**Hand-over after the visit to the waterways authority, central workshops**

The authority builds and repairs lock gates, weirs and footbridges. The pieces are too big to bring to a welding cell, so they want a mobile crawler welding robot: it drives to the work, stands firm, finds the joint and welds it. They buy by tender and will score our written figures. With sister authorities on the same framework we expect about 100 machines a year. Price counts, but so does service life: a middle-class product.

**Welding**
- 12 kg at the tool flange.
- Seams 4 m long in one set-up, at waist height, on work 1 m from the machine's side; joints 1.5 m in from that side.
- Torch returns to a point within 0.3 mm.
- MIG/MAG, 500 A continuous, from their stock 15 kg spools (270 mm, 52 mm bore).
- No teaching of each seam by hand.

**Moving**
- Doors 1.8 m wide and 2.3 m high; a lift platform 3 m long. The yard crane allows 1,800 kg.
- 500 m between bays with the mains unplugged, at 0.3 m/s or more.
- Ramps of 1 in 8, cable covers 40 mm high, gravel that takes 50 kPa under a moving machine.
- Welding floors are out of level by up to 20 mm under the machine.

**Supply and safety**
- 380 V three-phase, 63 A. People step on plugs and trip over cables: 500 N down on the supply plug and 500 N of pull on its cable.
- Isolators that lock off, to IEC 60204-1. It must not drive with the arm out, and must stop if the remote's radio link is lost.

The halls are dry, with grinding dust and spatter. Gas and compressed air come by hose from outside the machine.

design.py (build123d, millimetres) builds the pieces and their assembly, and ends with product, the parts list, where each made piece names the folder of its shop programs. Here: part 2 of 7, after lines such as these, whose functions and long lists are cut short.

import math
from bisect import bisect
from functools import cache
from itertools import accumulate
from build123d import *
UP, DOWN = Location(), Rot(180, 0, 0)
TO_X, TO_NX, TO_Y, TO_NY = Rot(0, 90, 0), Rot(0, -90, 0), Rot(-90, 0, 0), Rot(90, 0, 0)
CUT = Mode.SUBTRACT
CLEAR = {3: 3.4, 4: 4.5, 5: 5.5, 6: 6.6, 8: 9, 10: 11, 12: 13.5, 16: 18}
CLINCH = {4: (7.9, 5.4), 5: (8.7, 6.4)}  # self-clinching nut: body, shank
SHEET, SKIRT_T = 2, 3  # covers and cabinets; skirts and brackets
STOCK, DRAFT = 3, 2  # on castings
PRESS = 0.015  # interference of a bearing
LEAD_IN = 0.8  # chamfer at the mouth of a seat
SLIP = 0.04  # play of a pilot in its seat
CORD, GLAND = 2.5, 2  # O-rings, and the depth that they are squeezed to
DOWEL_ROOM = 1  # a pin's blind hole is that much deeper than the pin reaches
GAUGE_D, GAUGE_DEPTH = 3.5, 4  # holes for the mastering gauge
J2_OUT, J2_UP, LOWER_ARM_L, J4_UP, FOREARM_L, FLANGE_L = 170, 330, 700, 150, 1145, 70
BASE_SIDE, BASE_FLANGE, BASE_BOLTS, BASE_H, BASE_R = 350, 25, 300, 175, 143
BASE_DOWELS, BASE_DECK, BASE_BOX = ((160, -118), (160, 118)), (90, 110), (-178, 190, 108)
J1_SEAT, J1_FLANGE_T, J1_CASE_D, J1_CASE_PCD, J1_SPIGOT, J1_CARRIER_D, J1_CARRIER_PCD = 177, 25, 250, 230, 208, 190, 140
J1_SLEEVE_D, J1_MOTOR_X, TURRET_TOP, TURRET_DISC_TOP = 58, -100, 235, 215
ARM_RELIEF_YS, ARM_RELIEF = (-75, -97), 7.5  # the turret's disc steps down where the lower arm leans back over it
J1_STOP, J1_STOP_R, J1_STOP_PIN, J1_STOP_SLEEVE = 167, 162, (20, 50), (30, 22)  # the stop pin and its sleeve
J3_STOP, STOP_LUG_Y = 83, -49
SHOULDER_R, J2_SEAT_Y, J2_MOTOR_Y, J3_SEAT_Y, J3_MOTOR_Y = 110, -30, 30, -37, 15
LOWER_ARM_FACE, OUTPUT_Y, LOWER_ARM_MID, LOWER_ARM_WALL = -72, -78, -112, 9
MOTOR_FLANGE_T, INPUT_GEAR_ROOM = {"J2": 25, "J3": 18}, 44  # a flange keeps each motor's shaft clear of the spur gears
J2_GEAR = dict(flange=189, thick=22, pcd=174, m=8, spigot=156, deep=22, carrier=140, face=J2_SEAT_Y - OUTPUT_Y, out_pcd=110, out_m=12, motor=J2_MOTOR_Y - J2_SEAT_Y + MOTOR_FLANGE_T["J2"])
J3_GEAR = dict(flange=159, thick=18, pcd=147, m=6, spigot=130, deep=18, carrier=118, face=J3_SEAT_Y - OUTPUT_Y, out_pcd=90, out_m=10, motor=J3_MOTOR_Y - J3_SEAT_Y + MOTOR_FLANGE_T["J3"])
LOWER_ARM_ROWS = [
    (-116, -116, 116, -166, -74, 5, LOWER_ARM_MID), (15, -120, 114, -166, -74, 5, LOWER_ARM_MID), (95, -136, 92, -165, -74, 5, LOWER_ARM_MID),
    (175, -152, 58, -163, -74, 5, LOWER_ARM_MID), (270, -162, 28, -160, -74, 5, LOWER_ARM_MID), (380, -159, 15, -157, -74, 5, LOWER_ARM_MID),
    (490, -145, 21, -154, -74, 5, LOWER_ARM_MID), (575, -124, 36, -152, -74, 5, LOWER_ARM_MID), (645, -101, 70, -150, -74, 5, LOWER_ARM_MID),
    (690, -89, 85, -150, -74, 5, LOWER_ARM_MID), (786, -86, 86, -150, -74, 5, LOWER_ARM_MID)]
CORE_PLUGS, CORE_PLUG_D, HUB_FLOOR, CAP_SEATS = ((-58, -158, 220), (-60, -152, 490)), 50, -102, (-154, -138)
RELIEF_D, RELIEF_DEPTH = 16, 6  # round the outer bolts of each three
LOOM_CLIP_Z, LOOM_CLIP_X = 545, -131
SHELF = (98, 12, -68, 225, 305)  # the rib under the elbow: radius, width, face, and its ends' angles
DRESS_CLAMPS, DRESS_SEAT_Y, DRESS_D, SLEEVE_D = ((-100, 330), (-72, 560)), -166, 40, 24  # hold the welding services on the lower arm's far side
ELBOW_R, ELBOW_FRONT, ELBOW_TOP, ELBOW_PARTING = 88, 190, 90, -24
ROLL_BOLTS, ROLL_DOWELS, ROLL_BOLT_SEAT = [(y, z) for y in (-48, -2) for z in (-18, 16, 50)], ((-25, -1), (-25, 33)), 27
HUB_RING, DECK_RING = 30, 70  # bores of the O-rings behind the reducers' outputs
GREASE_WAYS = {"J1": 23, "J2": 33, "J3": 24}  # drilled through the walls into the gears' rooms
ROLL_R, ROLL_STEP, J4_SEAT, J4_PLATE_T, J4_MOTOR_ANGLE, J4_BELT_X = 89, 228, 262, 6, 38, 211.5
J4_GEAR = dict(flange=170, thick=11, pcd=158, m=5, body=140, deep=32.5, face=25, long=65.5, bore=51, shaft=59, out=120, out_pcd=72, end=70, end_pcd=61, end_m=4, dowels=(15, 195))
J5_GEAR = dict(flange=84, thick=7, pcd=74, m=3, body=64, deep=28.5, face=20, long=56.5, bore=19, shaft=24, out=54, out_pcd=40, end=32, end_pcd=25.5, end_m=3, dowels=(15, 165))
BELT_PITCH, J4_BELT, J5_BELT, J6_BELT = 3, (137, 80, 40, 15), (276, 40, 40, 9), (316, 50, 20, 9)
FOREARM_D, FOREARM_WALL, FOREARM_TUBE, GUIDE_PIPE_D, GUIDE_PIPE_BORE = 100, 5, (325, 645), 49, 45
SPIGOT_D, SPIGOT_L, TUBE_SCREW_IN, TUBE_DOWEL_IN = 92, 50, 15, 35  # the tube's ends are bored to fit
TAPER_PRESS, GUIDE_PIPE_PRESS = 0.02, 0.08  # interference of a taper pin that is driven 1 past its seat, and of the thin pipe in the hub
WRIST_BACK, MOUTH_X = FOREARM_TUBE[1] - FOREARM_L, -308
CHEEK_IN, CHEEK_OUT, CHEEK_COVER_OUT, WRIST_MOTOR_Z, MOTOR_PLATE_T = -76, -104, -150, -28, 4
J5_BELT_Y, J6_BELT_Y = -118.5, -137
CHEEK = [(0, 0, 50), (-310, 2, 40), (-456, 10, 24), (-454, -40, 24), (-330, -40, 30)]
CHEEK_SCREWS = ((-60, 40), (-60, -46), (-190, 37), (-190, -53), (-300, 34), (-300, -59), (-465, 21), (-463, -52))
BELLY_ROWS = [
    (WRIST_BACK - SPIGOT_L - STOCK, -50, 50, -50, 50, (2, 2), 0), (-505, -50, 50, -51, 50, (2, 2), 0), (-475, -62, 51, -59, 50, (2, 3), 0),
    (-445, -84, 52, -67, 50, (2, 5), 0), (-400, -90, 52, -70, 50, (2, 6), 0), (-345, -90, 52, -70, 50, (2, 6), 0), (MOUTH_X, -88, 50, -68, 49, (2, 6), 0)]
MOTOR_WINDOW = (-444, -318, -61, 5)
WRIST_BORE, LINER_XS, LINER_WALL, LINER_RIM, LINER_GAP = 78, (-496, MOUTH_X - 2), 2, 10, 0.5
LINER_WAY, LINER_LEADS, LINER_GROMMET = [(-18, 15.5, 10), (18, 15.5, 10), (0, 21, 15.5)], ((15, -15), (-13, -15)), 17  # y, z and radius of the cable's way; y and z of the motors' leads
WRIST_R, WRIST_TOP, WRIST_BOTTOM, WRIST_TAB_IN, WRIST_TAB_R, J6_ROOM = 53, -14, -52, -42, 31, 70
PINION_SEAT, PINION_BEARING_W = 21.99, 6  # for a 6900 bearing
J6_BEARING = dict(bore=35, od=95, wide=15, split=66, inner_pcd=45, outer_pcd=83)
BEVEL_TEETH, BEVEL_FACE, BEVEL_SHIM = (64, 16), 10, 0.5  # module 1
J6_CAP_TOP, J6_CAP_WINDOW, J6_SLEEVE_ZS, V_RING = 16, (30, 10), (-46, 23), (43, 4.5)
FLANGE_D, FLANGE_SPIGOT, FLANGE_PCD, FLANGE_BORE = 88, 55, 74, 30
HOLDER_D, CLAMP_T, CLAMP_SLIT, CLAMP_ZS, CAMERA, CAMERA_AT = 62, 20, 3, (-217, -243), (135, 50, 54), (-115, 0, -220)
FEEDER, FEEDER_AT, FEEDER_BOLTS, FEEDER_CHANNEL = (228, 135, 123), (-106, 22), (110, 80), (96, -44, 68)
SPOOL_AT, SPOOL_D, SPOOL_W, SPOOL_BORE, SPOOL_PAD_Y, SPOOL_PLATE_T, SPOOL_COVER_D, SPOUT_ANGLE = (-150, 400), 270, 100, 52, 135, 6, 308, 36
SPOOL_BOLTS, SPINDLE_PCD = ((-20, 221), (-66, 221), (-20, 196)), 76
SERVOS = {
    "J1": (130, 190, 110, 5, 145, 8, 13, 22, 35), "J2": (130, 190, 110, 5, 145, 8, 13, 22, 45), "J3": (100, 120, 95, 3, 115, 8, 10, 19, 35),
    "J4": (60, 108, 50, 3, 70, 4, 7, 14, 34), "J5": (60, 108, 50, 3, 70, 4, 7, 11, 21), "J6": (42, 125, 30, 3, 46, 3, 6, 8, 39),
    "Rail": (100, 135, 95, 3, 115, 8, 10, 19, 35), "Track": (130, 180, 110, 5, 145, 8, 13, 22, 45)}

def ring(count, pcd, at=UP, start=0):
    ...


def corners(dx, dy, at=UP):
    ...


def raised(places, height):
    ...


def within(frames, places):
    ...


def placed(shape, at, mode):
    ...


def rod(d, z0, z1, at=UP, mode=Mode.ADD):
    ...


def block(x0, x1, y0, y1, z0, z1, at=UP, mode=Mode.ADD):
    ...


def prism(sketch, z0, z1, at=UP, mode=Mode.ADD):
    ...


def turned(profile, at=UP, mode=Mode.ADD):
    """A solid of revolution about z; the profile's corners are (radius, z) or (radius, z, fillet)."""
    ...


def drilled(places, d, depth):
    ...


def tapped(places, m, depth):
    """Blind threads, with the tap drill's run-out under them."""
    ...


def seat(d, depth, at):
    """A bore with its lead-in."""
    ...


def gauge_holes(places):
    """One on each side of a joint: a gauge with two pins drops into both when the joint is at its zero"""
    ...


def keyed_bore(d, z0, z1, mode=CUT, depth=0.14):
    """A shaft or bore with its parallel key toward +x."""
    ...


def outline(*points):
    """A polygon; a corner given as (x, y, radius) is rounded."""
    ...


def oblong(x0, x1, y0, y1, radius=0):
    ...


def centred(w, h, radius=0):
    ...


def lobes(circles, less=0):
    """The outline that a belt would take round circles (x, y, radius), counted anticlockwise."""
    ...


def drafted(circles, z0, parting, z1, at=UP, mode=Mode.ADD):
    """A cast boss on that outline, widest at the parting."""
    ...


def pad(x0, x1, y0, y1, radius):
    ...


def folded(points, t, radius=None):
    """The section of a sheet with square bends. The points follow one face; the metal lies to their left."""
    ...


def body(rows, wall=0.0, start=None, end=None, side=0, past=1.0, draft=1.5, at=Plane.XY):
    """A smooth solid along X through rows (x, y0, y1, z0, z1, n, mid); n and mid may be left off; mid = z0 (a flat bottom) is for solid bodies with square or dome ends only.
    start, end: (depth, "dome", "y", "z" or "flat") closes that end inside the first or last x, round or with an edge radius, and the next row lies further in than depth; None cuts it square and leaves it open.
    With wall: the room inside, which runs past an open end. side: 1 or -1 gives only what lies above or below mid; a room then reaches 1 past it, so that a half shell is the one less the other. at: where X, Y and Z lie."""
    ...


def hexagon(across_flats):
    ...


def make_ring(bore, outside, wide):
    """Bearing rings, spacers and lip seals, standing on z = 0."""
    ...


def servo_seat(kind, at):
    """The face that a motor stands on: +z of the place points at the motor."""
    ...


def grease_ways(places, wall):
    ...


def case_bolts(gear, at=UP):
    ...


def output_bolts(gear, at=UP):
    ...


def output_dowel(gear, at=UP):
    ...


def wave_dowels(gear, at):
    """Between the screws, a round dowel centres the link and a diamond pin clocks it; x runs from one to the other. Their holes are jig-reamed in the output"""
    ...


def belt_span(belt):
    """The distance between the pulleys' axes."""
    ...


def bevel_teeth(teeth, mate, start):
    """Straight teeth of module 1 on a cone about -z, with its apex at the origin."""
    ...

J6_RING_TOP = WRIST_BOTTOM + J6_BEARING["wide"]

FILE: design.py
def make_bevel_pinion():
    """Cut on its shaft, which points along -z from the wrist's centre."""
    with BuildPart() as pinion:
        turned([(0, -22.5), (4.7, -22.5), (6.75, -32.3), (6, -33), (6, WRIST_TAB_IN), (5.005, WRIST_TAB_IN), (5.005, J6_BELT_Y + 9), (0, J6_BELT_Y + 9)])
        bevel_teeth(*BEVEL_TEETH[::-1], 0)
        keyed_bore(8, J6_BELT_Y - 6, J6_BELT_Y + 9, Mode.ADD, 0.11)
    return pinion.part


# ======== Arm ========

BASE_SEATS = corners(BASE_BOLTS, BASE_BOLTS, Pos(0, 0, BASE_FLANGE - 2))
J1_CARRIER_BOLTS = ring(8, J1_CARRIER_PCD, Pos(0, 0, BASE_DECK[0] + 2) * DOWN, 22.5)
J1_CASE_BOLTS = ring(12, J1_CASE_PCD, Pos(0, 0, J1_SEAT - J1_FLANGE_T) * DOWN, 15)
BASE_BOX_FACE = Pos(BASE_BOX[0], 0, 64) * Rot(0, 0, -90) * TO_NY
BASE_BOX_BOLTS = corners(160, 62, BASE_BOX_FACE)
GREASE_PORTS = [Rot(0, 0, turn) * Pos(BASE_R + 1.8, 0, 140) * TO_X for turn in (0, 140)]
J1_MOTOR_FACE = Pos(J1_MOTOR_X, 0, TURRET_TOP)
LOOM_SOCKETS = {"power": (57, 32), "wrist": (12, 32), "encoders": (-30, 25), "tool": (-64, 20)}  # place across the plate, and thread
J1_STOP_SEAT = Pos(J1_STOP_R, 0, J1_SEAT) * DOWN
SLEEVE_CLAMP_SEAT = Pos(0, 3 - BASE_R, J1_SEAT + 15) * TO_NY
# J5 has its zero with the flange looking down, and shares the wrist body's hole with J6
GAUGES = {
    "Base": [Rot(0, 0, 225) * Pos(BASE_R + 0.7, 0, BASE_H - 20) * TO_X], "Turret": [Rot(0, 0, 225) * Pos(BASE_R, 0, J1_SEAT + 15) * TO_X, Pos(J2_OUT + SHOULDER_R, 12, J2_UP) * TO_X],
    "Lower arm": [Pos(116, LOWER_ARM_MID, 0) * TO_X, Pos(-88, LOWER_ARM_MID, LOWER_ARM_L) * TO_NX], "Elbow": [Pos(-ELBOW_R, ELBOW_PARTING, 0) * TO_NX],
    "Roll housing": [Pos(ROLL_STEP + 15, 0, J4_UP + ROLL_R)], "Forearm tube": [Pos(FOREARM_TUBE[0] + 70 - FOREARM_L, 0, FOREARM_D / 2)],
    "Wrist housing": [Pos(CHEEK[0][2], CHEEK_OUT + 12, 0) * TO_X], "Wrist body": [Pos(WRIST_R, 0, -28) * TO_X], "Tool flange": [Pos(FLANGE_D / 2, 0, WRIST_BOTTOM - 9) * TO_X]}
SHOULDER = Pos(J2_OUT, 0, J2_UP)
J2_SEAT, J2_MOTOR_FACE = SHOULDER * Pos(0, J2_SEAT_Y, 0) * TO_NY, SHOULDER * Pos(0, J2_MOTOR_Y, 0) * TO_Y
J2_NIPPLE = SHOULDER * Rot(0, 45, 0) * Pos(0, 0, SHOULDER_R)
SPOOL_SEATS = [Pos(x, SPOOL_PAD_Y, z) * TO_Y for x, z in SPOOL_BOLTS]
SPOOL_FACE = Pos(SPOOL_AT[0], SPOOL_PAD_Y + SPOOL_PLATE_T, SPOOL_AT[1]) * TO_Y
HUBS = [(Pos(0, 0, 0), J2_GEAR, CAP_SEATS[0]), (Pos(0, 0, LOWER_ARM_L), J3_GEAR, CAP_SEATS[1])]
PLUG_SEATS = [Pos(*spot) * TO_NY for spot in CORE_PLUGS]
LOOM_CLIP = Pos(LOOM_CLIP_X, LOWER_ARM_MID, LOOM_CLIP_Z) * TO_NX
DRESS_SEATS = [Pos(x, DRESS_SEAT_Y, z) * TO_NY * Rot(0, 0, 90) for x, z in DRESS_CLAMPS]
HUB_DOWELS = [output_dowel(gear, hub * Pos(0, OUTPUT_Y, 0) * TO_NY) for hub, gear, _ in HUBS]
J3_SEAT, J3_MOTOR_FACE = Pos(0, J3_SEAT_Y, 0) * TO_NY, Pos(0, J3_MOTOR_Y, 0) * TO_Y
J3_COVER_BOLTS = ring(4, 154, J3_MOTOR_FACE)
J3_NIPPLE = Rot(0, 225, 0) * Pos(0, -12, ELBOW_R)
# Each reducer is greased with its outlet's plug out. At J1 the grease goes in at either port of the base, rises through the reducer and the input mesh, and leaves under the motor.
# At J2 and J3 it goes in at the rim, passes the spur gears and the reducer, and leaves through the lower arm's hub, under the cap
J1_OUTLET = Pos(J1_MOTOR_X - 72, 0, TURRET_TOP - 15) * TO_NX
HUB_OUTLETS, HUB_SPOT_D = [hub * Pos(0, HUB_FLOOR, 10.5) * TO_NY for hub, _, _ in HUBS], 32
J3_CABLE_WAY = Pos(0, -26, 31) * TO_NX
ROLL_SEATS, ROLL_PINS = ([Pos(ELBOW_FRONT, y, z) * TO_X for y, z in spots] for spots in (ROLL_BOLTS, ROLL_DOWELS))
FEEDER_SEATS = corners(56, 24, Pos(0, -10, ELBOW_TOP))
FEEDER_FEET = corners(*FEEDER_BOLTS, Pos(*FEEDER_AT, ELBOW_TOP) * Pos(-45, 0, 0) * DOWN)
FEEDER_SIDE_SCREWS = [Pos(x, FEEDER_CHANNEL[0], FEEDER_CHANNEL[2] + 8) * TO_Y for x in (-70, -112, -154, -196)]
VALVE_FACE = Pos(150, J3_MOTOR_Y, 2) * TO_Y
VALVE_BOLTS = ring(2, 44, VALVE_FACE)
ELBOW_STOP, BUMPER_H = Pos(122, -44, -34) * DOWN, 24
STOP_LUG = Pos(0, STOP_LUG_Y, LOWER_ARM_L) * Rot(0, J3_STOP, 0) * Pos(ELBOW_STOP.position.X, 0, ELBOW_STOP.position.Z - BUMPER_H - 18)  # the middle of its face, on the lower arm
J4_FACE = Pos(J4_SEAT, 0, J4_UP) * TO_X
J4_MOTOR_AT = (belt_span(J4_BELT) * math.sin(math.radians(J4_MOTOR_ANGLE)), J4_UP - belt_span(J4_BELT) * math.cos(math.radians(J4_MOTOR_ANGLE)))
J4_MOTOR_FACE = Pos(ELBOW_FRONT - J4_PLATE_T, *J4_MOTOR_AT) * TO_X
ALONG_ARM = Plane((0, 0, 0), x_dir=(0, 0, 1), z_dir=(0, 1, 0))  # a sculpted body's rows run up the link
ACROSS = Plane.YZ.location  # a sketch's x and y become the link's y and z
J4_PLATE_BOLTS = [Pos(ELBOW_FRONT, y, z) * TO_NX for y, z in ((-69, 110), (-69, 190), (0, 230), (69, 190), (88, 104), (J4_MOTOR_AT[0], J4_MOTOR_AT[1] - 36))]
NOSE_BOLTS = ring(4, J4_GEAR["pcd"], Pos(0, 0, J4_GEAR["thick"]), 45)  # on the J4 reducer's flange
HUB_FLOOR_X = J4_SEAT + J4_GEAR["face"] + 12
TUBE_START = FOREARM_TUBE[0] - FOREARM_L


def round_tube(x, turns):
    return [Pos(x, 0, 0) * Rot(turn, 0, 0) * Pos(0, 0, FOREARM_D / 2) for turn in turns]


TUBE_BOLTS = [round_tube(TUBE_START + TUBE_SCREW_IN, range(0, 360, 30)), round_tube(WRIST_BACK - TUBE_SCREW_IN, range(30, 360, 60))]
TUBE_DOWELS = [round_tube(x, range(45, 360, 90)) for x in (TUBE_START + TUBE_DOWEL_IN, WRIST_BACK - TUBE_DOWEL_IN)]
HUB_FRAME = Pos(J4_SEAT + J4_GEAR["face"] - FOREARM_L, 0, 0) * TO_X  # in the forearm's frame
J5_SEAT = Pos(0, CHEEK_IN, 0) * TO_Y
J5_OUT_BOLTS = [Pos(0, WRIST_TAB_IN, 0) * TO_Y * Rot(0, 0, -turn) * Pos(J5_GEAR["out_pcd"] / 2, 0, 0) for turn in range(-30, 211, 30)]
J5_DOWELS = wave_dowels(J5_GEAR, J5_SEAT * Pos(0, 0, J5_GEAR["face"]))
J6_PLUG = Rot(0, 0, 45) * Pos(WRIST_R, 0, -24) * TO_X
WRIST_MOTORS = {kind: Pos(-math.sqrt(belt_span(belt) ** 2 - WRIST_MOTOR_Z ** 2), CHEEK_OUT, WRIST_MOTOR_Z) * TO_NY for kind, belt in (("J5", J5_BELT), ("J6", J6_BELT))}
PLATE_EARS = {"J5": ((-18, 43), (18, 43), (44, 0)), "J6": ((-14, 43), (14, 43), (-34, 0))}
CHEEK_SEATS = [Pos(x, CHEEK_OUT, z) * TO_NY for x, z in CHEEK_SCREWS]
LINER_ENTRIES = [Pos(LINER_XS[0], y, z) * TO_NX for y, z in LINER_LEADS]
J6_CAP_BOLTS = [Rot(0, 0, turn) * Pos(46, 0, WRIST_TOP) for turn in (0, 90, 180)]
FLANGE_FACE = Pos(0, 0, 3 - FLANGE_L) * DOWN
FLANGE_DOWEL = ring(1, FLANGE_PCD, FLANGE_FACE, 30)
FLANGE_BOLTS = ring(8, J6_BEARING["inner_pcd"], Pos(0, 0, WRIST_BOTTOM - 12) * DOWN)
CLAMP_BOLT = Pos(13, -48, CLAMP_T / 2) * TO_X
CAMERA_BOLTS = [Pos(x, -CAMERA[1] / 2 - 15, CLAMP_T / 2) * TO_NY for x in (-68, -102)]


@cache
def base_core():
    with BuildPart() as core:
        turned([(0, -STOCK), (152, -STOCK), (150, 22), (129, BASE_DECK[0] - STOCK + 2, 8), (0, BASE_DECK[0] - STOCK + 2)])
        rod(J1_SLEEVE_D - 2 * STOCK, 0, BASE_DECK[1] + 4)
        prism(centred(158, 42, 10), -75, STOCK + 3, BASE_BOX_FACE)
        prism(oblong(-80, 80, -44, 24, 10), -85, -15, BASE_BOX_FACE)
    return core.part


@cache
def base_blank():
    """As it leaves the sand, before the core is knocked out."""
    back, wide, high = BASE_BOX
    meets = J1_SEAT - J1_STOP_SLEEVE[1]
    rib = J1_STOP_R * math.sin(math.radians(J1_STOP)) - J1_STOP_SLEEVE[0] / 2 + (meets + 8 - high) * math.tan(math.radians(DRAFT))
    with BuildPart() as casting:
        drafted(pad(-BASE_SIDE / 2, BASE_SIDE / 2, -BASE_SIDE / 2, BASE_SIDE / 2, 24), -STOCK, -STOCK, BASE_FLANGE)
        turned([(0, 0), (170, 0), (169, BASE_FLANGE + 1), (BASE_R + 2.6, 105, 40), (BASE_R, BASE_H + STOCK), (0, BASE_H + STOCK)])
        drafted(pad(back - STOCK - 3, -90, -wide / 2, wide / 2, 9), -STOCK, -STOCK, high)
        drafted(pad(back + 1, -120, -rib, rib, 5), high - 8, high - 8, J1_SEAT - 5)  # J1's stop
        turned([(0, BASE_DECK[1] + 4), (129, BASE_DECK[1] + 4, 8), (131.5, BASE_H + STOCK), (0, BASE_H + STOCK)], mode=CUT)
    return casting.part


def make_base():
    with BuildPart() as base:
        add(base_blank())
        add(base_core(), mode=CUT)
        block(-200, 200, -200, 200, -10, 0, mode=CUT)
        block(-100, 100, -200, 200, 0, 12, mode=CUT)  # relief between the feet
        rod(400, BASE_H, BASE_H + 10, mode=CUT)
        block(-200, BASE_BOX[0], -120, 120, 0, 120, mode=CUT)
        seat(J1_CASE_D + 20, 12, Pos(0, 0, BASE_H))  # lip seal
        seat(J1_CARRIER_D + SLIP, 4, Pos(0, 0, BASE_DECK[1] + 4))
        drilled(Pos(0, 0, BASE_DECK[1]), DECK_RING + 2 * CORD, GLAND)
        seat(J1_SLEEVE_D, 30, Pos(0, 0, BASE_DECK[1] - GLAND))
        rod(28, 0, 6, J1_CARRIER_BOLTS, CUT)
        drilled(J1_CARRIER_BOLTS, CLEAR[12], 20)
        rod(32, 0, 6, BASE_SEATS, CUT)
        drilled(BASE_SEATS, CLEAR[16], BASE_FLANGE)
        rod(12, 0, 15 + DOWEL_ROOM, [Pos(x, y, 0) for x, y in BASE_DOWELS], CUT)
        tapped(BASE_BOX_BOLTS, 5, 10)
        rod(10, -18, 2, GREASE_PORTS, CUT)
        gauge_holes(GAUGES["Base"])
    return base.part


def make_base_plate():
    """Carries the looms' four plugs"""
    with BuildPart() as plate:
        prism(centred(176, 78, 6), 0, SKIRT_T)
        rod(CLEAR[5], 0, SKIRT_T, corners(160, 62), CUT)
        for x, thread in LOOM_SOCKETS.values():
            rod(thread + 0.5, 0, SKIRT_T, Pos(x, 0, 0), CUT)
    return plate.part


@cache
def make_loom_socket(thread):
    r = thread / 2
    with BuildPart() as socket:
        prism(hexagon(thread + 4), 0, 5)
        turned([(0, -12), (r, -12), (r, 20), (r + 2, 20), (r + 2, 32), (r - 1, 36), (0, 36)])
    return socket.part


@cache
def make_grease_port():
    with BuildPart() as port:
        turned([(0, -10), (5, -10), (5, 0), (10, 0), (10, 26), (0, 26)])
    return port.part


@cache
def make_grease_cap():
    with BuildPart() as cap:
        turned([(0, 26), (7, 26), (7, 38, 2), (0, 38)])
    return cap.part


def make_j1_sleeve():
    """Keeps the loom out of the grease"""
    r, long = J1_SLEEVE_D / 2 + 2 * PRESS, 128
    with BuildPart() as sleeve:
        turned([(26, 0), (r - 0.8, 0), (r, 0.8), (r, long - 1.5), (r - 0.8, long), (26, long), (25, long - 1), (25, 1)])
    return sleeve.part


@cache
def turret_core():
    """The room over the J1 reducer, the ways for its motor and the loom, and the hollow of the neck"""
    low, top, spigot = J1_SEAT - STOCK - 3, TURRET_DISC_TOP, J1_SPIGOT / 2 - STOCK
    neck = [(top - 10, 48, 104, -44, 58, 2.6, 0), (top + 12, 48, 118, -36, 54, 2.6, 0), (top + 42, 60, 100, -18, 28, 2.6, 0)]
    with BuildPart() as core:
        turned([(0, low), (spigot, low), (spigot, J1_SEAT + 7), (80, J1_SEAT + 7), (80, J1_SEAT + 24, 4), (0, J1_SEAT + 24)])
        turned([(0, -50), (20, -50), (20, -23), (50, -23, 5), (50, 6), (0, 6)], J1_MOTOR_FACE)
        rod(J1_SLEEVE_D - 4, low, TURRET_TOP + 6)
        add(body(neck, start=(6, "flat"), end=(10, "flat"), at=ALONG_ARM))
        rod(28, J1_SEAT + 10, top + 5, Pos(65, 0, 0))
    return core.part


@cache
def turret_blank():
    """Parted on y = 0."""
    low, top, lean = J1_SEAT - STOCK, TURRET_DISC_TOP, 5
    neck = [(top - 14, -5, 132, -75, 105, 2.6, 0), (top + 12, 18, 142, -52, 72, 2.6, 0), (top + 45, 45, 170, -31, 42, 2.8, 0), (top + 90, 66, 200, -22, 26, 3, 0)]
    side, face = TO_NY, SPOOL_PAD_Y + STOCK
    relief = [(ARM_RELIEF_YS[0], top), (ARM_RELIEF_YS[1], top - ARM_RELIEF, 20), (-150, top - ARM_RELIEF - 1)]
    with BuildPart() as shoulder:
        add(body(neck, at=ALONG_ARM))
        turned([(0, J2_SEAT_Y - STOCK), (SHOULDER_R - 1.2, J2_SEAT_Y - STOCK, 5), (SHOULDER_R, 0), (SHOULDER_R - 1.2, J2_MOTOR_Y + STOCK, 8), (0, J2_MOTOR_Y + STOCK)], SHOULDER * TO_Y)
        fillet(shoulder.edges(Select.NEW), 10)
    with BuildPart() as casting:
        turned([(0, low - lean), (BASE_R, low - lean), (BASE_R, top + lean), (0, top + lean)])
        prism(outline((-150, low + 0.5), (0, low - 2.8), (face, low + 0.5), (face, top - 2), (0, top + 2.5), *relief), -150, 150, ACROSS, Mode.INTERSECT)
        drafted(pad(J1_MOTOR_X - 72, 44, low - 2, TURRET_TOP + STOCK + 2, 10), -70, 0, 70, side)
        drafted(pad(-88, 2, J1_SEAT + 3, TURRET_TOP, 9), -face, -20, -20, side)
        drafted(pad(BASE_R - 24, J1_STOP_R + 22, low - 1, top - 6, 8), -22, 0, 22, side)  # lug for the stop pin
        add(shoulder.part)
        turned([(0, 20), (J2_GEAR["spigot"] / 2 - STOCK, 20), (J2_GEAR["spigot"] / 2 - STOCK - 2, -29, 6), (0, -29)], J2_SEAT, CUT)
    return casting.part


def make_turret():
    under = Pos(0, 0, J1_SEAT) * DOWN
    with BuildPart() as turret:
        add(turret_blank())
        add(turret_core(), mode=CUT)
        rod(420, 0, 20, under, CUT)
        drilled(under, J1_SPIGOT + 7, GLAND)  # O-ring
        seat(J1_SPIGOT + SLIP, 10 - GLAND, under * Pos(0, 0, -GLAND))
        drilled(under, 166, 27)  # room for the centre gear
        seat(72, 8, under * Pos(0, 0, -27))  # lip seal
        drilled(under, J1_SLEEVE_D + 2, 80)
        tapped(raised(J1_CASE_BOLTS, -J1_FLANGE_T), 10, 18)
        prism(oblong(J1_MOTOR_X - 90, J1_MOTOR_X + 68, -85, 85, 12), TURRET_TOP, TURRET_TOP + 12, mode=CUT)
        servo_seat("J1", J1_MOTOR_FACE)
        drilled(J1_MOTOR_FACE, 46, TURRET_TOP - J1_SEAT - 10)
        rod(2 * SHOULDER_R + 4, 0, 70, J2_SEAT, CUT)
        seat(J2_GEAR["spigot"] + SLIP, J2_GEAR["deep"] + 14, J2_SEAT)
        tapped(case_bolts(J2_GEAR, J2_SEAT), 8, 16)
        rod(2 * SHOULDER_R - 8, 0, 70, J2_MOTOR_FACE, CUT)
        servo_seat("J2", J2_MOTOR_FACE)
        drilled(J2_MOTOR_FACE, INPUT_GEAR_ROOM, 40)
        grease_ways(J2_NIPPLE, GREASE_WAYS["J2"])
        drilled(J1_OUTLET, 8, GREASE_WAYS["J1"])
        block(-130, 60, SPOOL_PAD_Y, 160, 170, 250, mode=CUT)
        tapped(SPOOL_SEATS, 8, 12)
        drilled(J1_STOP_SEAT, J1_STOP_PIN[0], 40)
        rod(24, 0, 6, SLEEVE_CLAMP_SEAT, CUT)
        tapped(SLEEVE_CLAMP_SEAT, 6, 10)
        gauge_holes(GAUGES["Turret"])
    return turret.part


@cache
def lower_arm_core():
    with BuildPart() as core:
        add(body(LOWER_ARM_ROWS[1:-1], LOWER_ARM_WALL, draft=3, at=ALONG_ARM))
        block(-200, 200, -200, 0, 60, LOWER_ARM_L - 50, mode=Mode.INTERSECT)
        for hub, gear, _ in HUBS:
            rod(gear["carrier"] + 36, 0, 200, hub * TO_NY, CUT)
        rod(CORE_PLUG_D - 2 * STOCK, -25, 15, PLUG_SEATS)
    return core.part


def elbow_shelf(foot):
    """The curved rib under the elbow, drafted from its foot inside the wall."""
    radius, wide, face, first, last = SHELF
    arc = Edge.make_circle(radius, start_angle=first, end_angle=last)
    with BuildPart() as rib:
        for z in (foot, -face):
            with BuildSketch(Plane.XY.offset(z)):
                SlotArc(arc, wide + 2 * (z + face) * math.tan(math.radians(DRAFT)))
        loft(ruled=True)
    return rib.part


@cache
def lower_arm_blank():
    face, inside, elbow = LOWER_ARM_FACE + STOCK, 12 - LOWER_ARM_FACE, Pos(0, 0, LOWER_ARM_L)
    x, _, z = (ELBOW_STOP * Pos(0, 0, BUMPER_H)).position
    with BuildPart() as casting:
        add(body(LOWER_ARM_ROWS, start=(116, "z"), end=(86, "z"), draft=3, at=ALONG_ARM))
        drafted([(66, 604, 10), (4, 690, 72), (-22, 664, 70)], -LOWER_ARM_FACE + 1, -LOWER_ARM_MID - 1, -LOWER_ARM_MID + 12, TO_NY)  # guard lip under the elbow
        placed(elbow_shelf(inside), elbow * TO_NY, Mode.ADD)
        drafted(pad(x - 20, x + 20, z - 36, z + 0.8, 6), -STOP_LUG_Y, inside, inside, elbow * Rot(0, J3_STOP, 0) * TO_NY)  # J3's stop
        turned([(0, -22), (16, -22), (14, STOCK), (0, STOCK)], DRESS_SEATS)
        for hub, gear, cap in HUBS:
            boss, room = gear["carrier"] / 2 + 16, gear["out_pcd"] / 2 + 15
            turned([(0, LOWER_ARM_MID + 6), (boss + 2, LOWER_ARM_MID + 6), (boss, face), (0, face)], hub * TO_Y)
            turned([(0, LOWER_ARM_MID - 1), (room - 1, LOWER_ARM_MID - 1, 3), (room + 1, -175), (0, -175)], hub * TO_Y, CUT)
    return casting.part


def make_lower_arm():
    with BuildPart() as arm:
        add(lower_arm_blank())
        add(lower_arm_core(), mode=CUT)
        for hub, gear, cap in HUBS:
            face, floor = hub * Pos(0, LOWER_ARM_FACE, 0) * TO_Y, hub * Pos(0, HUB_FLOOR, 0) * TO_NY
            rod(gear["carrier"] + 44, 0, 10, face, CUT)
            seat(gear["carrier"] + SLIP, LOWER_ARM_FACE - OUTPUT_Y, face)
            rod(HUB_RING + 2 * CORD, 0, GLAND, hub * Pos(0, OUTPUT_Y, 0) * TO_NY, CUT)
            rod(2 * gear["out_m"] + 1, 0, 14, output_bolts(gear, floor), CUT)  # seats for hardened washers
            rod(HUB_SPOT_D, 0, 14, floor, CUT)
            outer = [place * Pos(0, 0, HUB_FLOOR - OUTPUT_Y) * DOWN for k, place in enumerate(output_bolts(gear, floor)) if k // 3 != 1]
            turned([(0, 0), (RELIEF_D / 2, 0), (RELIEF_D / 2, -RELIEF_DEPTH), (0, -RELIEF_DEPTH - 0.3 * RELIEF_D)], outer, CUT)
            drilled(output_bolts(gear, floor), CLEAR[gear["out_m"]], 30)
            tapped(floor, 6, 12)
            rod(gear["out_pcd"] + 44, 0, 30, hub * Pos(0, cap, 0) * TO_NY, CUT)
        rod(CORE_PLUG_D + 12, 0, 20, PLUG_SEATS, CUT)
        drilled(PLUG_SEATS, CORE_PLUG_D, 16)
        prism(oblong(-22, 22, 0, 40, 10.5), -60, 60, LOOM_CLIP * TO_NY, CUT)
        drilled(LOOM_CLIP, 6, 14)
        rod(8, 0, 11, HUB_DOWELS, CUT)
        drilled(HUB_OUTLETS, 8, OUTPUT_Y - HUB_FLOOR)
        rod(36, 0, 6, DRESS_SEATS, CUT)
        tapped(DRESS_SEATS, 6, 10)
        gauge_holes(GAUGES["Lower arm"])
    return arm.part


def make_hub_cap(index):
    """Closes the bolt pocket"""
    _, gear, cap = HUBS[index]
    r, deep = gear["out_pcd"] / 2 + 21.5, HUB_FLOOR - cap
    with BuildPart() as part:
        turned([(3.3, -deep), (9.5, -deep), (9.5, 6), (r - 9, 4), (r - 7, 0), (r, 0), (r, 8, 5), (6.5, 11), (6.5, 6 - deep), (3.3, 6 - deep)])
    return part.part


@cache
def make_core_plug():
    with BuildPart() as plug:
        turned([(0, 0), (22, 0), (22, -5), (CORE_PLUG_D / 2, -5), (CORE_PLUG_D / 2, 0), (29, 0), (28, 2.5), (0, 2.5)])
    return plug.part


@cache
def make_loom_clip():
    """A post with a strap round the loom, which runs along x."""
    with BuildPart() as clip:
        rod(20, 0, 4)
        block(-8, 8, 8, 14, 0, 16)
        rod(36, -8, 8, Pos(0, 24, 24) * TO_X)
        rod(30, -8, 8, Pos(0, 24, 24) * TO_X, CUT)
        drilled(Pos(0, 0, 4), CLEAR[6], 4)
    return clip.part


CLAMP_FOOT = 12


@cache
def make_conduit_clamp(bore):
    """The conduit runs along x, over the head of the clamp's screw."""
    axis = Pos(0, 0, CLAMP_FOOT + bore / 2) * TO_X
    with BuildPart() as clamp:
        rod(22, 0, CLAMP_FOOT + 3)
        rod(bore + 8, -12, 12, axis)
        rod(bore, -12, 12, axis, CUT)
        rod(12, 4, CLAMP_FOOT + bore + 4, mode=CUT)
        rod(CLEAR[6], 0, 4, mode=CUT)
    return clamp.part

@cache
def elbow_blank():
    near, far, parting = -J3_MOTOR_Y - STOCK, -LOWER_ARM_FACE - 1, -ELBOW_PARTING
    with BuildPart() as casting:
        turned([(0, near), (ELBOW_R - 1.5, near), (ELBOW_R, parting), (ELBOW_R - 1.6, far), (0, far)], TO_NY)
        drafted([(60, -20, 16), (ELBOW_FRONT - 6, -25, 11), (ELBOW_FRONT - 6, 57, 11), (50, 50, 12)], near, parting, 64, TO_NY)
        fillet(casting.edges(Select.NEW), 4)
        drafted(pad(-42, 42, 60, ELBOW_TOP + STOCK + 1.5, 8), near, parting, 40, TO_NY)
        fillet(casting.edges(Select.NEW), 6)
        drafted(pad(100, 152, -16, 40, 12), parting + 1, 70, 70, TO_NY, CUT)
        turned([(0, 60), (J3_GEAR["flange"] / 2 - 1, 60), (J3_GEAR["flange"] / 2 - 3, STOCK), (J3_GEAR["spigot"] / 2 - STOCK, STOCK), (J3_GEAR["spigot"] / 2 - STOCK - 1, -12, 5), (0, -12)], J3_SEAT, CUT)
    return casting.part


def make_elbow():
    with BuildPart() as elbow:
        add(elbow_blank())
        block(-100, 210, J3_MOTOR_Y, 30, -100, 110, mode=CUT)
        block(-100, 210, -80, LOWER_ARM_FACE + 4, -100, 110, mode=CUT)
        block(ELBOW_FRONT, 210, -80, 30, -50, 80, mode=CUT)
        block(-60, 60, -80, 30, ELBOW_TOP, 110, mode=CUT)
        rod(J3_GEAR["flange"] + 3, 0, 40, J3_SEAT, CUT)
        seat(J3_GEAR["spigot"] + SLIP, J3_GEAR["deep"] + 13, J3_SEAT)
        tapped(case_bolts(J3_GEAR, J3_SEAT), 6, 14)
        servo_seat("J3", J3_MOTOR_FACE)
        drilled(J3_MOTOR_FACE, INPUT_GEAR_ROOM, 30)
        grease_ways(J3_NIPPLE, GREASE_WAYS["J3"])
        tapped(J3_COVER_BOLTS + VALVE_BOLTS, 4, 9)
        tapped(ROLL_SEATS, 10, 24)
        drilled(ROLL_PINS, 10, 12 + DOWEL_ROOM)
        tapped(FEEDER_SEATS, 6, 12)
        rod(42, 0, 6, ELBOW_STOP, CUT)
        tapped(ELBOW_STOP, 8, 10)
        gauge_holes(GAUGES["Elbow"])
    return elbow.part


def make_j3_cover():
    top = MOTOR_FLANGE_T["J3"] + SERVOS["J3"][1] + 8

    def skin(wall, start):
        stations = [(start, 172, 85.5), (24, 168, 76), (52, 138, 36), (top - 12, 126, 24), (top - wall, 112, 18)]
        return Solid.make_loft([(Pos(0, 0, z) * centred(side - 2 * wall, side - 2 * wall, r - wall)).wire() for z, side, r in stations], ruled=True)
    posts = ring(4, 154)
    with BuildPart() as cover:
        add(skin(0, 0))
        add(skin(3, -0.1), mode=CUT)
        rod(14, 0, 50, posts)
        add(skin(0, 0), mode=Mode.INTERSECT)
        rod(CLEAR[4], 0, 6, posts, CUT)
        rod(9, 6, top, posts, CUT)
        rod(22, 50, 100, J3_CABLE_WAY, CUT)  # way for the motor's cable
    return cover.part


@cache
def make_air_valve():
    with BuildPart() as valve:
        prism(centred(54, 30, 3), 0, 5)
        prism(centred(30, 30, 4), 5, 52)
        rod(12, 0, 24, [Pos(0, 0, z) * TO_Y for z in (22, 40)])
        rod(CLEAR[4], 0, 5, ring(2, 44), CUT)
    return valve.part


def make_roll_housing():
    """In the elbow's frame."""
    motor = (*J4_MOTOR_AT, 46)
    with BuildPart() as housing:
        prism(lobes([(0, J4_UP, ROLL_R), (-47, -17, 17), (-3, -17, 17), motor]), ELBOW_FRONT, ROLL_STEP, ACROSS)
        rod(2 * ROLL_R, ELBOW_FRONT - J4_SEAT, 0, J4_FACE)
        seat(J4_GEAR["body"] + SLIP, J4_SEAT - ROLL_STEP, J4_FACE)
        rod(J4_GEAR["body"] + 1, ELBOW_FRONT - J4_SEAT, ROLL_STEP - J4_SEAT, J4_FACE, CUT)
        prism(lobes([(0, J4_UP, 46), (*J4_MOTOR_AT, 26)]), ELBOW_FRONT, ROLL_STEP - 6, ACROSS, CUT)  # belt room
        tapped(ring(12, J4_GEAR["pcd"], J4_FACE), 5, 12)
        tapped(NOSE_BOLTS, 3, 10)
        tapped(J4_PLATE_BOLTS, 5, 12)
        rod(CLEAR[10], 0, 40, ROLL_SEATS, CUT)
        rod(21, ROLL_BOLT_SEAT, 40, ROLL_SEATS, CUT)
        rod(10, 0, 12 + DOWEL_ROOM, ROLL_PINS, CUT)
        gauge_holes(GAUGES["Roll housing"])
    return housing.part


def make_j4_plate():
    """Closes the belt room; the play of its screws lets it tension the belt."""
    with BuildPart() as plate:
        prism(lobes([(0, J4_UP, ROLL_R - 1), (*J4_MOTOR_AT, 45)]), ELBOW_FRONT - J4_PLATE_T, ELBOW_FRONT, ACROSS)
        prism(oblong(-80, J3_MOTOR_Y + 2, -30, 71, 6), 0, ELBOW_FRONT, ACROSS, CUT)
        rod(CLEAR[6], 0, J4_PLATE_T, J4_PLATE_BOLTS, CUT)
        rod(GUIDE_PIPE_D + 4, 0, J4_SEAT, Pos(0, 0, J4_UP) * TO_X, CUT)
        rod(SERVOS["J4"][2] + 0.4, 0, J4_PLATE_T, J4_MOTOR_FACE, CUT)
        rod(4, 0, J4_PLATE_T, ring(4, SERVOS["J4"][4], J4_MOTOR_FACE, 45), CUT)
    return plate.part


def make_nose_cone():
    """Stands on the reducer's flange by four bosses; its skirt hides the flange's rim."""
    long, mouth, skirt, inside = FOREARM_TUBE[0] - J4_SEAT - 3, FOREARM_D / 2 + 1.5, J4_GEAR["flange"] / 2 + 0.5, J4_GEAR["body"] / 2 + 2
    with BuildPart() as cone:
        turned([(ROLL_R, 0.5), (ROLL_R, 20, 14), (mouth + 5, long, 3), (mouth, long), (mouth, long - 3), (inside, 30), (inside, 17), (skirt, 17), (skirt, 0.5)])
        rod(9, 0, 8, NOSE_BOLTS)
        rod(CLEAR[3], 0, 8, NOSE_BOLTS, CUT)
        rod(6.5, 8, 40, NOSE_BOLTS, CUT)
    return cone.part


def make_forearm_hub():
    """On the output face of J4, along +z."""
    r, spigot = FOREARM_D / 2, (SPIGOT_D - SLIP) / 2
    shoulder = FOREARM_TUBE[0] - J4_SEAT - J4_GEAR["face"]
    top, bore, relief = shoulder + SPIGOT_L, GUIDE_PIPE_D / 2, J4_GEAR["shaft"] / 2 + 1
    with BuildPart() as hub:
        turned([(relief, 0), (r - 0.5, 0), (r, 0.5), (r, shoulder), (spigot, shoulder), (spigot, top - 1), (spigot - 1, top), (41, top), (41, 12), (bore, 12), (bore, 2), (relief, 2)])
        drilled(ring(12, J4_GEAR["out_pcd"], Pos(0, 0, 12)), CLEAR[5], 12)
        turned([(0, 0), (2, 0), (2, 8 + DOWEL_ROOM), (0, 8 + DOWEL_ROOM + 0.3 * 4)], wave_dowels(J4_GEAR, UP), CUT)
        drilled(within(HUB_FRAME.inverse(), TUBE_BOLTS[0]), 5, 10)
        drilled(within(HUB_FRAME.inverse(), TUBE_DOWELS[0]), 8, 10)
    return hub.part


def make_guide_pipe():
    """Lines the spinning bore of J4. The wrist's leads have 10.5 all round the torch cable to twist in"""
    r, long = (GUIDE_PIPE_D + GUIDE_PIPE_PRESS) / 2, HUB_FLOOR_X - ELBOW_FRONT + 10
    bore, free = GUIDE_PIPE_BORE / 2, GUIDE_PIPE_D / 2 - 0.2
    with BuildPart() as pipe:
        turned([(bore, 0), (free - 0.4, 0), (free, 0.4), (free, long / 2 + 1), (r, long / 2 + 1), (r, long - 0.4), (r - 0.4, long), (bore, long)])
    return pipe.part


def make_forearm_tube():
    """In the forearm's frame, whose origin is the wrist's centre."""
    with BuildPart() as tube:
        rod(FOREARM_D, TUBE_START, WRIST_BACK, TO_X)
        rod(FOREARM_D - 2 * FOREARM_WALL, -FOREARM_L, 0, TO_X, CUT)
        seat(SPIGOT_D, SPIGOT_L + 1, [Pos(TUBE_START, 0, 0) * TO_NX, Pos(WRIST_BACK, 0, 0) * TO_X])
        drilled(TUBE_BOLTS[0] + TUBE_BOLTS[1], CLEAR[5], 8)
        drilled(TUBE_DOWELS[0] + TUBE_DOWELS[1], 8, 8)
        rod(GAUGE_D, -8, 1, GAUGES["Forearm tube"], CUT)
    return tube.part


@cache
def wrist_housing_core():
    x0, x1, z0, z1 = MOTOR_WINDOW
    with BuildPart() as core:
        rod(WRIST_BORE, WRIST_BACK - SPIGOT_L - STOCK, MOUTH_X + 25, TO_X)
        prism(outline((CHEEK_OUT - 8, z0), (30, z0, 14), (30, z1), (CHEEK_OUT - 8, z1)), x0, x1, ACROSS)
        prism(outline((x0 - 1, z0 + 10), (x0 - 1, z0 - 1), (x0 + 48, z0 - 1)), -40, 10 - CHEEK_OUT, TO_NY, CUT)  # the floor rises with the belly, to keep its wall
    return core.part


@cache
def wrist_housing_blank():
    """Parted on z = 0."""
    out = -CHEEK_OUT + STOCK
    blend = [(-400, -96, -40, -60, 24, 3, 0), (-310, -98, -36, -62, 26, 3, 0), (-270, -98, -58, -57, 24, 3, 0), (-210, -98, -70, -50, 22, 3, 0), (-150, -96, -80, -42, 18, 3, 0)]
    with BuildPart() as cheek:
        prism(lobes(CHEEK), -CHEEK_IN - STOCK - 2, out + 3, TO_NY)
        fillet(cheek.faces().sort_by(Axis.Y)[-1].edges(), 8)
        prism(outline((-out, -100), (CHEEK_IN + 1, -100), (CHEEK_IN + STOCK + 1, 0), (CHEEK_IN + 1, 100), (-out, 100), (-out - 2.8, 0)), -520, 80, ACROSS, Mode.INTERSECT)
    with BuildPart() as casting:
        add(body(BELLY_ROWS))
        back, front = BELLY_ROWS[0][0] + 0.1, MOUTH_X - 0.1
        prism(outline((back, 0), (back + 2.5, -80), (front - 2.5, -80), (front, 0), (front - 2.5, 80), (back + 2.5, 80)), -100, 100, TO_NY, Mode.INTERSECT)
        add(cheek.part)
        add(body(blend))
    return casting.part


def plate_bolts(kind):
    return [WRIST_MOTORS[kind] * Pos(x, y, 0) for x, y in PLATE_EARS[kind]]


def make_wrist_housing():
    with BuildPart() as housing:
        add(wrist_housing_blank())
        add(wrist_housing_core(), mode=CUT)
        block(-520, 80, CHEEK_OUT - 20, CHEEK_OUT, -110, 110, mode=CUT)
        rod(106, 0, 20, J5_SEAT, CUT)
        seat(J5_GEAR["body"] + SLIP, 30, J5_SEAT)
        tapped(ring(12, J5_GEAR["pcd"], J5_SEAT), 3, 11)
        prism(lobes([(-90, -3, 22), (-260, -10, 28)]), -CHEEK_OUT - 18, -CHEEK_OUT, TO_NY, CUT)  # lightening pocket
        tapped(CHEEK_SEATS + plate_bolts("J5") + plate_bolts("J6"), 4, 10)
        spigot, end = SPIGOT_D / 2 - SLIP, WRIST_BACK - SPIGOT_L
        turned([(0, end - 10), (70, end - 10), (70, WRIST_BACK), (spigot, WRIST_BACK), (spigot, end + LEAD_IN), (spigot - LEAD_IN, end), (0, end)], TO_X, CUT)
        drilled(TUBE_BOLTS[1], 5, 16)
        drilled(TUBE_DOWELS[1], 8, 16)
        gauge_holes(GAUGES["Wrist housing"])
    return housing.part


def make_wrist_liner():
    """The torch cable's own passage over the wrist motors. The rims of its two end walls are bonded into the cast bore with polyurethane sealant,
    and shut the motor and belt room off from the mouth and from the forearm tube"""
    (back, front), r, fit = LINER_XS, WRIST_BORE / 2 - LINER_GAP, WRIST_BORE / 2 - 0.02
    ends = [Pos(back, 0, 0) * TO_X, Pos(front, 0, 0) * TO_NX]
    with BuildPart() as pad:  # centres the rim and keeps the sealant's gap; pared to fit the casting
        revolve(Plane.XZ * outline((r - 1, 2), (r - 0.2, 2), (fit, 3), (fit, LINER_RIM - 2), (r - 0.2, LINER_RIM - 1), (r - 1, LINER_RIM - 1)), Axis.Z, 12)
    with BuildPart() as liner:
        turned([(0, 0), (r - 0.5, 0), (r, 0.5), (r, LINER_RIM), (r - 3, LINER_RIM), (r - 3, LINER_WALL), (0, LINER_WALL)], ends)
        placed(pad.part, within(ends, ring(6, 0, start=-6)), Mode.ADD)
        prism(lobes(LINER_WAY, 0.2 - LINER_WALL), back + 1, front - 1, ACROSS)
        for x in (back + 1, front - LINER_RIM):  # a rib stiffens each end wall
            block(x, x + LINER_RIM - 1, -1.2, 1.2, 2 - r, 5, Pos(0, sum(y for y, _ in LINER_LEADS) / 2, 0))
        prism(lobes(LINER_WAY), back, front, ACROSS, CUT)
        for end in (liner.faces().sort_by(Axis.X)[k] for k in (0, -1)):
            fillet(end.inner_wires()[0].edges(), 1)
        drilled(LINER_ENTRIES, LINER_GROMMET, LINER_WALL)
    return liner.part


def make_motor_plate(kind):
    """Slotted, to tension the belt"""
    side, _, spigot, _, pcd, m = SERVOS[kind][:6]
    with BuildPart() as plate:
        prism(oblong(-side / 2 - 1, side / 2 + 1, -side / 2 - 1, 50, 4), 0, MOTOR_PLATE_T)
        x = PLATE_EARS[kind][2][0]
        prism(oblong(min(x - 9, 0), max(x + 9, 0), -9, 9, 4), 0, MOTOR_PLATE_T)
        rod(spigot + 0.4, 0, MOTOR_PLATE_T, mode=CUT)
        rod(m, 0, MOTOR_PLATE_T, ring(4, pcd, start=45), CUT)
        prism(lobes([(-2, 0, 2.25), (2, 0, 2.25)]), 0, MOTOR_PLATE_T, [Pos(x, y, 0) for x, y in PLATE_EARS[kind]], CUT)
    return plate.part


CHEEK_COVER_H = CHEEK_OUT - CHEEK_COVER_OUT


@cache
def cheek_cover_blank():
    """The rim is to be milled down to z = 0."""
    with BuildPart() as room:
        drafted([(x, y, r - 5) for x, y, r in CHEEK], -STOCK, -STOCK, CHEEK_COVER_H - 4)
        fillet(room.faces().sort_by(Axis.Z)[-1].edges(), 5)
    with BuildPart() as outside:
        drafted(CHEEK, -STOCK, -STOCK, CHEEK_COVER_H)
        fillet(outside.faces().sort_by(Axis.Z)[-1].edges(), 9)
    with BuildPart() as casting:
        add(outside.part)
        add(room.part, mode=CUT)
        turned([(0, -STOCK), (6.5, -STOCK), (8, CHEEK_COVER_H - 2), (0, CHEEK_COVER_H - 2)], [Pos(x, y, 0) for x, y in CHEEK_SCREWS])
        add(outside.part, mode=Mode.INTERSECT)
    return casting.part


def make_cheek_cover():
    """Its milled rim goes on with liquid gasket."""
    screws = [Pos(x, y, 0) for x, y in CHEEK_SCREWS]
    with BuildPart() as cover:
        add(cheek_cover_blank())
        block(-520, 80, -110, 110, -10, 0, mode=CUT)
        rod(CLEAR[4], 0, CHEEK_COVER_H, screws, CUT)
        rod(8, 32, CHEEK_COVER_H, screws, CUT)
    return cover.part


def make_wrist_body():
    """Its origin is the wrist's centre, and the flange looks along -z."""
    face, tab = CHEEK_IN + J5_GEAR["face"], WRIST_TAB_R
    under, inside = Pos(0, 0, WRIST_BOTTOM) * DOWN, Pos(0, WRIST_TAB_IN, 0) * TO_Y
    plan = lobes([(0, 0, WRIST_R), (-32, face + 8, 8), (32, face + 8, 8)])
    with BuildPart() as wrist:
        prism(plan, WRIST_BOTTOM, WRIST_TOP)
        prism(outline((-tab - 7, WRIST_TOP - 1), (tab + 7, WRIST_TOP - 1), (tab + 7, WRIST_TOP), (tab, WRIST_TOP, 5.5), (tab, tab, tab - 1), (-tab, tab, tab - 1), (-tab, WRIST_TOP, 5.5), (-tab - 7, WRIST_TOP)),
              -WRIST_TAB_IN, -face, TO_NY)
        prism(plan, WRIST_BOTTOM, tab, mode=Mode.INTERSECT)
        seat(J6_BEARING["od"] + SLIP, J6_BEARING["wide"], under)
        rod(J6_ROOM, WRIST_BOTTOM, WRIST_TOP, mode=CUT)
        tapped(ring(8, J6_BEARING["outer_pcd"], under * Pos(0, 0, -J6_BEARING["wide"]), 22.5), 4, 11)
        tapped(J6_CAP_BOLTS, 3, 7)
        drilled(inside, PINION_SEAT, PINION_BEARING_W)
        rod(PINION_SEAT + 0.4, -PINION_BEARING_W, 1 - PINION_BEARING_W, inside, CUT)  # run-out for the reamer
        drilled(inside, 19, 20)
        drilled(Pos(0, face, 0) * TO_NY, J5_GEAR["shaft"] + 1, 2)
        drilled(J5_OUT_BOLTS, CLEAR[3], 20)
        rod(4, 0, 7, J5_DOWELS, CUT)
        drilled(J6_PLUG, 8, 20)
        gauge_holes(GAUGES["Wrist body"])
    return wrist.part


def make_j6_sleeve():
    """Pressed into the bevel wheel. Its end centres the wheel in the bearing, and its wall parts the grease from the torch cable"""
    (low, top), bore, r = J6_SLEEVE_ZS, FLANGE_BORE / 2, J6_BEARING["bore"] / 2
    pilot, grip, ring_top = r - SLIP / 4, r + PRESS, J6_RING_TOP + BEVEL_SHIM
    with BuildPart() as sleeve:
        turned([(bore + 0.5, low), (pilot - 0.5, low), (pilot, low + 0.5), (pilot, ring_top), (grip, ring_top + 1), (grip, top - 0.5), (grip - 0.5, top), (bore + 1, top), (bore, top - 1), (bore, low + 0.5)])
    return sleeve.part


def make_bevel_shim():
    """Chosen in steps of 0.05 to set the bevels' backlash"""
    with BuildPart() as shim:
        add(make_ring(J6_BEARING["bore"] + 0.5, 58, BEVEL_SHIM))
        rod(CLEAR[4], 0, BEVEL_SHIM, ring(8, J6_BEARING["inner_pcd"]), CUT)
    return shim.part


def make_j6_cap():
    """Closes the grease room, bedded in sealant; its hood stands against the tab, over the screw heads."""
    tab, hole = Pos(0, WRIST_TAB_IN, 0) * TO_Y, J6_BEARING["bore"] / 2 + 0.4
    with BuildPart() as cap:
        turned([(WRIST_R - 1, WRIST_TOP), (WRIST_R - 1, -3, 4), (40, 14, 10), (24, J6_CAP_TOP), (hole, J6_CAP_TOP), (hole, 13), (36, 11.5), (39, -2), (39, WRIST_TOP)])
        rod(54, 0, 7, tab)
        block(-60, 60, -60, WRIST_TAB_IN, -30, 30, mode=CUT)
        block(-60, 60, -60, 0, -30, WRIST_TOP, mode=CUT)
        turned([(0, WRIST_TOP), (39, WRIST_TOP), (39, -2), (36, 11.5), (0, 11.5)], mode=CUT)
        rod(48, 0, 4, tab, CUT)  # room for the screw heads
        block(-24, 24, WRIST_TAB_IN, WRIST_TAB_IN + 4, WRIST_TOP, 0, mode=CUT)
        rod(CLEAR[3], 0, 5, J6_CAP_BOLTS, CUT)
        rod(6.5, 5, 40, J6_CAP_BOLTS, CUT)
        prism(oblong(-J6_CAP_WINDOW[0] / 2, J6_CAP_WINDOW[0] / 2, WRIST_TOP - 7, J6_CAP_WINDOW[1], 6), -WRIST_TAB_IN - 10, -WRIST_TAB_IN, TO_NY, CUT)  # for the pinion; it ends where the wall is 2 thick
    return cap.part


def make_tool_flange():
    """Hollow, with a 55 spigot, six M4 threads and a dowel that clocks the tool."""
    pilot, face, bore = (J6_BEARING["bore"] - SLIP) / 2, 3 - FLANGE_L, FLANGE_BORE / 2
    with BuildPart() as flange:
        turned([(bore, WRIST_BOTTOM + 5), (pilot - 0.5, WRIST_BOTTOM + 5), (pilot, WRIST_BOTTOM + 4.5), (pilot, WRIST_BOTTOM), (31, WRIST_BOTTOM), (31, WRIST_BOTTOM - 4), (FLANGE_D / 2, WRIST_BOTTOM - 4),
                (FLANGE_D / 2, face), ((FLANGE_SPIGOT - SLIP) / 2, face), ((FLANGE_SPIGOT - SLIP) / 2, 0.5 - FLANGE_L), (FLANGE_SPIGOT / 2 - 0.5, -FLANGE_L), (bore, -FLANGE_L)])
        drilled(FLANGE_BOLTS, CLEAR[4], 13)
        rod(7.5, 0, 10, FLANGE_BOLTS, CUT)
        drilled(ring(6, FLANGE_PCD, FLANGE_FACE), 4, 12)
        drilled(FLANGE_DOWEL, 5, 6 + DOWEL_ROOM)
        rod(GAUGE_D, -GAUGE_DEPTH, 1, GAUGES["Tool flange"], CUT)
    return flange.part


# ======== Welding gear on the arm ========

def make_collision_sensor():
    face = 3 - FLANGE_L
    with BuildPart() as sensor:
        turned([(FLANGE_BORE / 2, face - 4), (FLANGE_SPIGOT / 2, face - 4), (FLANGE_SPIGOT / 2, face), (FLANGE_D / 2, face), (FLANGE_D / 2, face - 7), (27, face - 7), (27, -104), (32, -107), (32, -118), (31, -119),
                (31, -150), (32, -151), (32, -173), (FLANGE_BORE / 2, -173)])
        drilled(raised(ring(6, FLANGE_PCD, FLANGE_FACE), 7), CLEAR[4], 7)
        rod(5.02, 0, 7, FLANGE_DOWEL, CUT)
    return sensor.part


def make_torch_holder():
    with BuildPart() as holder:
        turned([(0, -173), (HOLDER_D / 2, -173), (HOLDER_D / 2, -245), (0, -245)])
    return holder.part


def make_torch_nut():
    with BuildPart() as nut:
        turned([(0, -245), (28, -245), (28, -268, 3), (0, -268)])
        rod(5, -266, -247, ring(16, 59), CUT)
    return nut.part


TORCH_BEND, TORCH_TIP = Pos(0, 0, -468) * Rot(0, 22, 0), 92


def make_torch_neck():
    """Bent 22 degrees."""
    with BuildPart() as neck:
        with BuildLine():
            FilletPolyline((0, 0, -268), TORCH_BEND.position, (TORCH_BEND * Pos(0, 0, -24)).position, radius=60)
        with BuildSketch(Plane.XY.offset(-268)):
            Circle(12)
        sweep()
    return neck.part


def make_torch_nozzle():
    """With the contact tip and the wire's end."""
    with BuildPart() as nozzle:
        turned([(0, -24), (13.5, -24), (13.5, -62), (9.5, 8 - TORCH_TIP), (8, 8 - TORCH_TIP), (10, -55), (4, -55), (3, 7 - TORCH_TIP), (0.6, 7 - TORCH_TIP), (0.6, -TORCH_TIP), (0, -TORCH_TIP)], TORCH_BEND)
    return nozzle.part


@cache
def make_camera_clamp():
    side = -CAMERA[1] / 2
    with BuildPart() as clamp:
        with BuildSketch() as plan:
            Circle(HOLDER_D / 2 + 8)
            add(outline((-114, side, 3), (-114, side - 15, 3), (-13, side - 15, 5.5), (-13, -55, 3), (13, -55, 3), (13, side)))
            fillet([plan.vertices().sort_by_distance((x, y, 0))[0] for x, y in ((-30, side), (13, -37))], 5.5)
        extrude(amount=CLAMP_T)
        rod(HOLDER_D + SLIP, 0, CLAMP_T, mode=CUT)
        block(-CLAMP_SLIT / 2, CLAMP_SLIT / 2, -60, 0, 0, CLAMP_T, mode=CUT)
        drilled(CLAMP_BOLT, CLEAR[5], 13)
        drilled(CLAMP_BOLT, 5, 26)
        drilled(CAMERA_BOLTS, CLEAR[5], 15)
    return clamp.part


CAMERA_SEATS = [Pos(*CAMERA_AT).inverse() * Pos(0, 0, z) * p * Pos(0, 0, -15) for z in CLAMP_ZS for p in CAMERA_BOLTS]


def make_camera():
    long, wide, high = CAMERA
    with BuildPart() as camera:
        Box(long, wide, high)
        chamfer(camera.edges().filter_by(Axis.Y), 4)
        block(-long / 2 + 8, long / 2 - 8, -18, 18, -high / 2, 1.5 - high / 2, mode=CUT)  # spatter window
        drilled([Pos(x, 0, -high / 2) * DOWN for x in (-42, 0, 42)], 22, 5)  # two lenses and the projector
        block(-long / 2 + 20, -long / 2 + 21, wide / 2 - 1, wide / 2, -high, high, mode=CUT)
        rod(14, 0, 12, Pos(18, 0, high / 2))
        drilled(CAMERA_SEATS, 5, 9)
    return camera.part


def make_feeder_bracket():
    """In the elbow's frame."""
    (near, far, low), top = FEEDER_CHANNEL, ELBOW_TOP + SKIRT_T
    with BuildPart() as bracket:
        prism(folded([(near, low), (near, top), (far, top), (far, low)], SKIRT_T), -240, 44, ACROSS)
        block(-80, 44, far, far + 9, low, top, mode=CUT)
        rod(CLEAR[6], -SKIRT_T, SKIRT_T, FEEDER_SEATS + FEEDER_FEET, CUT)
        drilled(FEEDER_SIDE_SCREWS, CLINCH[5][1], SKIRT_T)
    return bracket.part
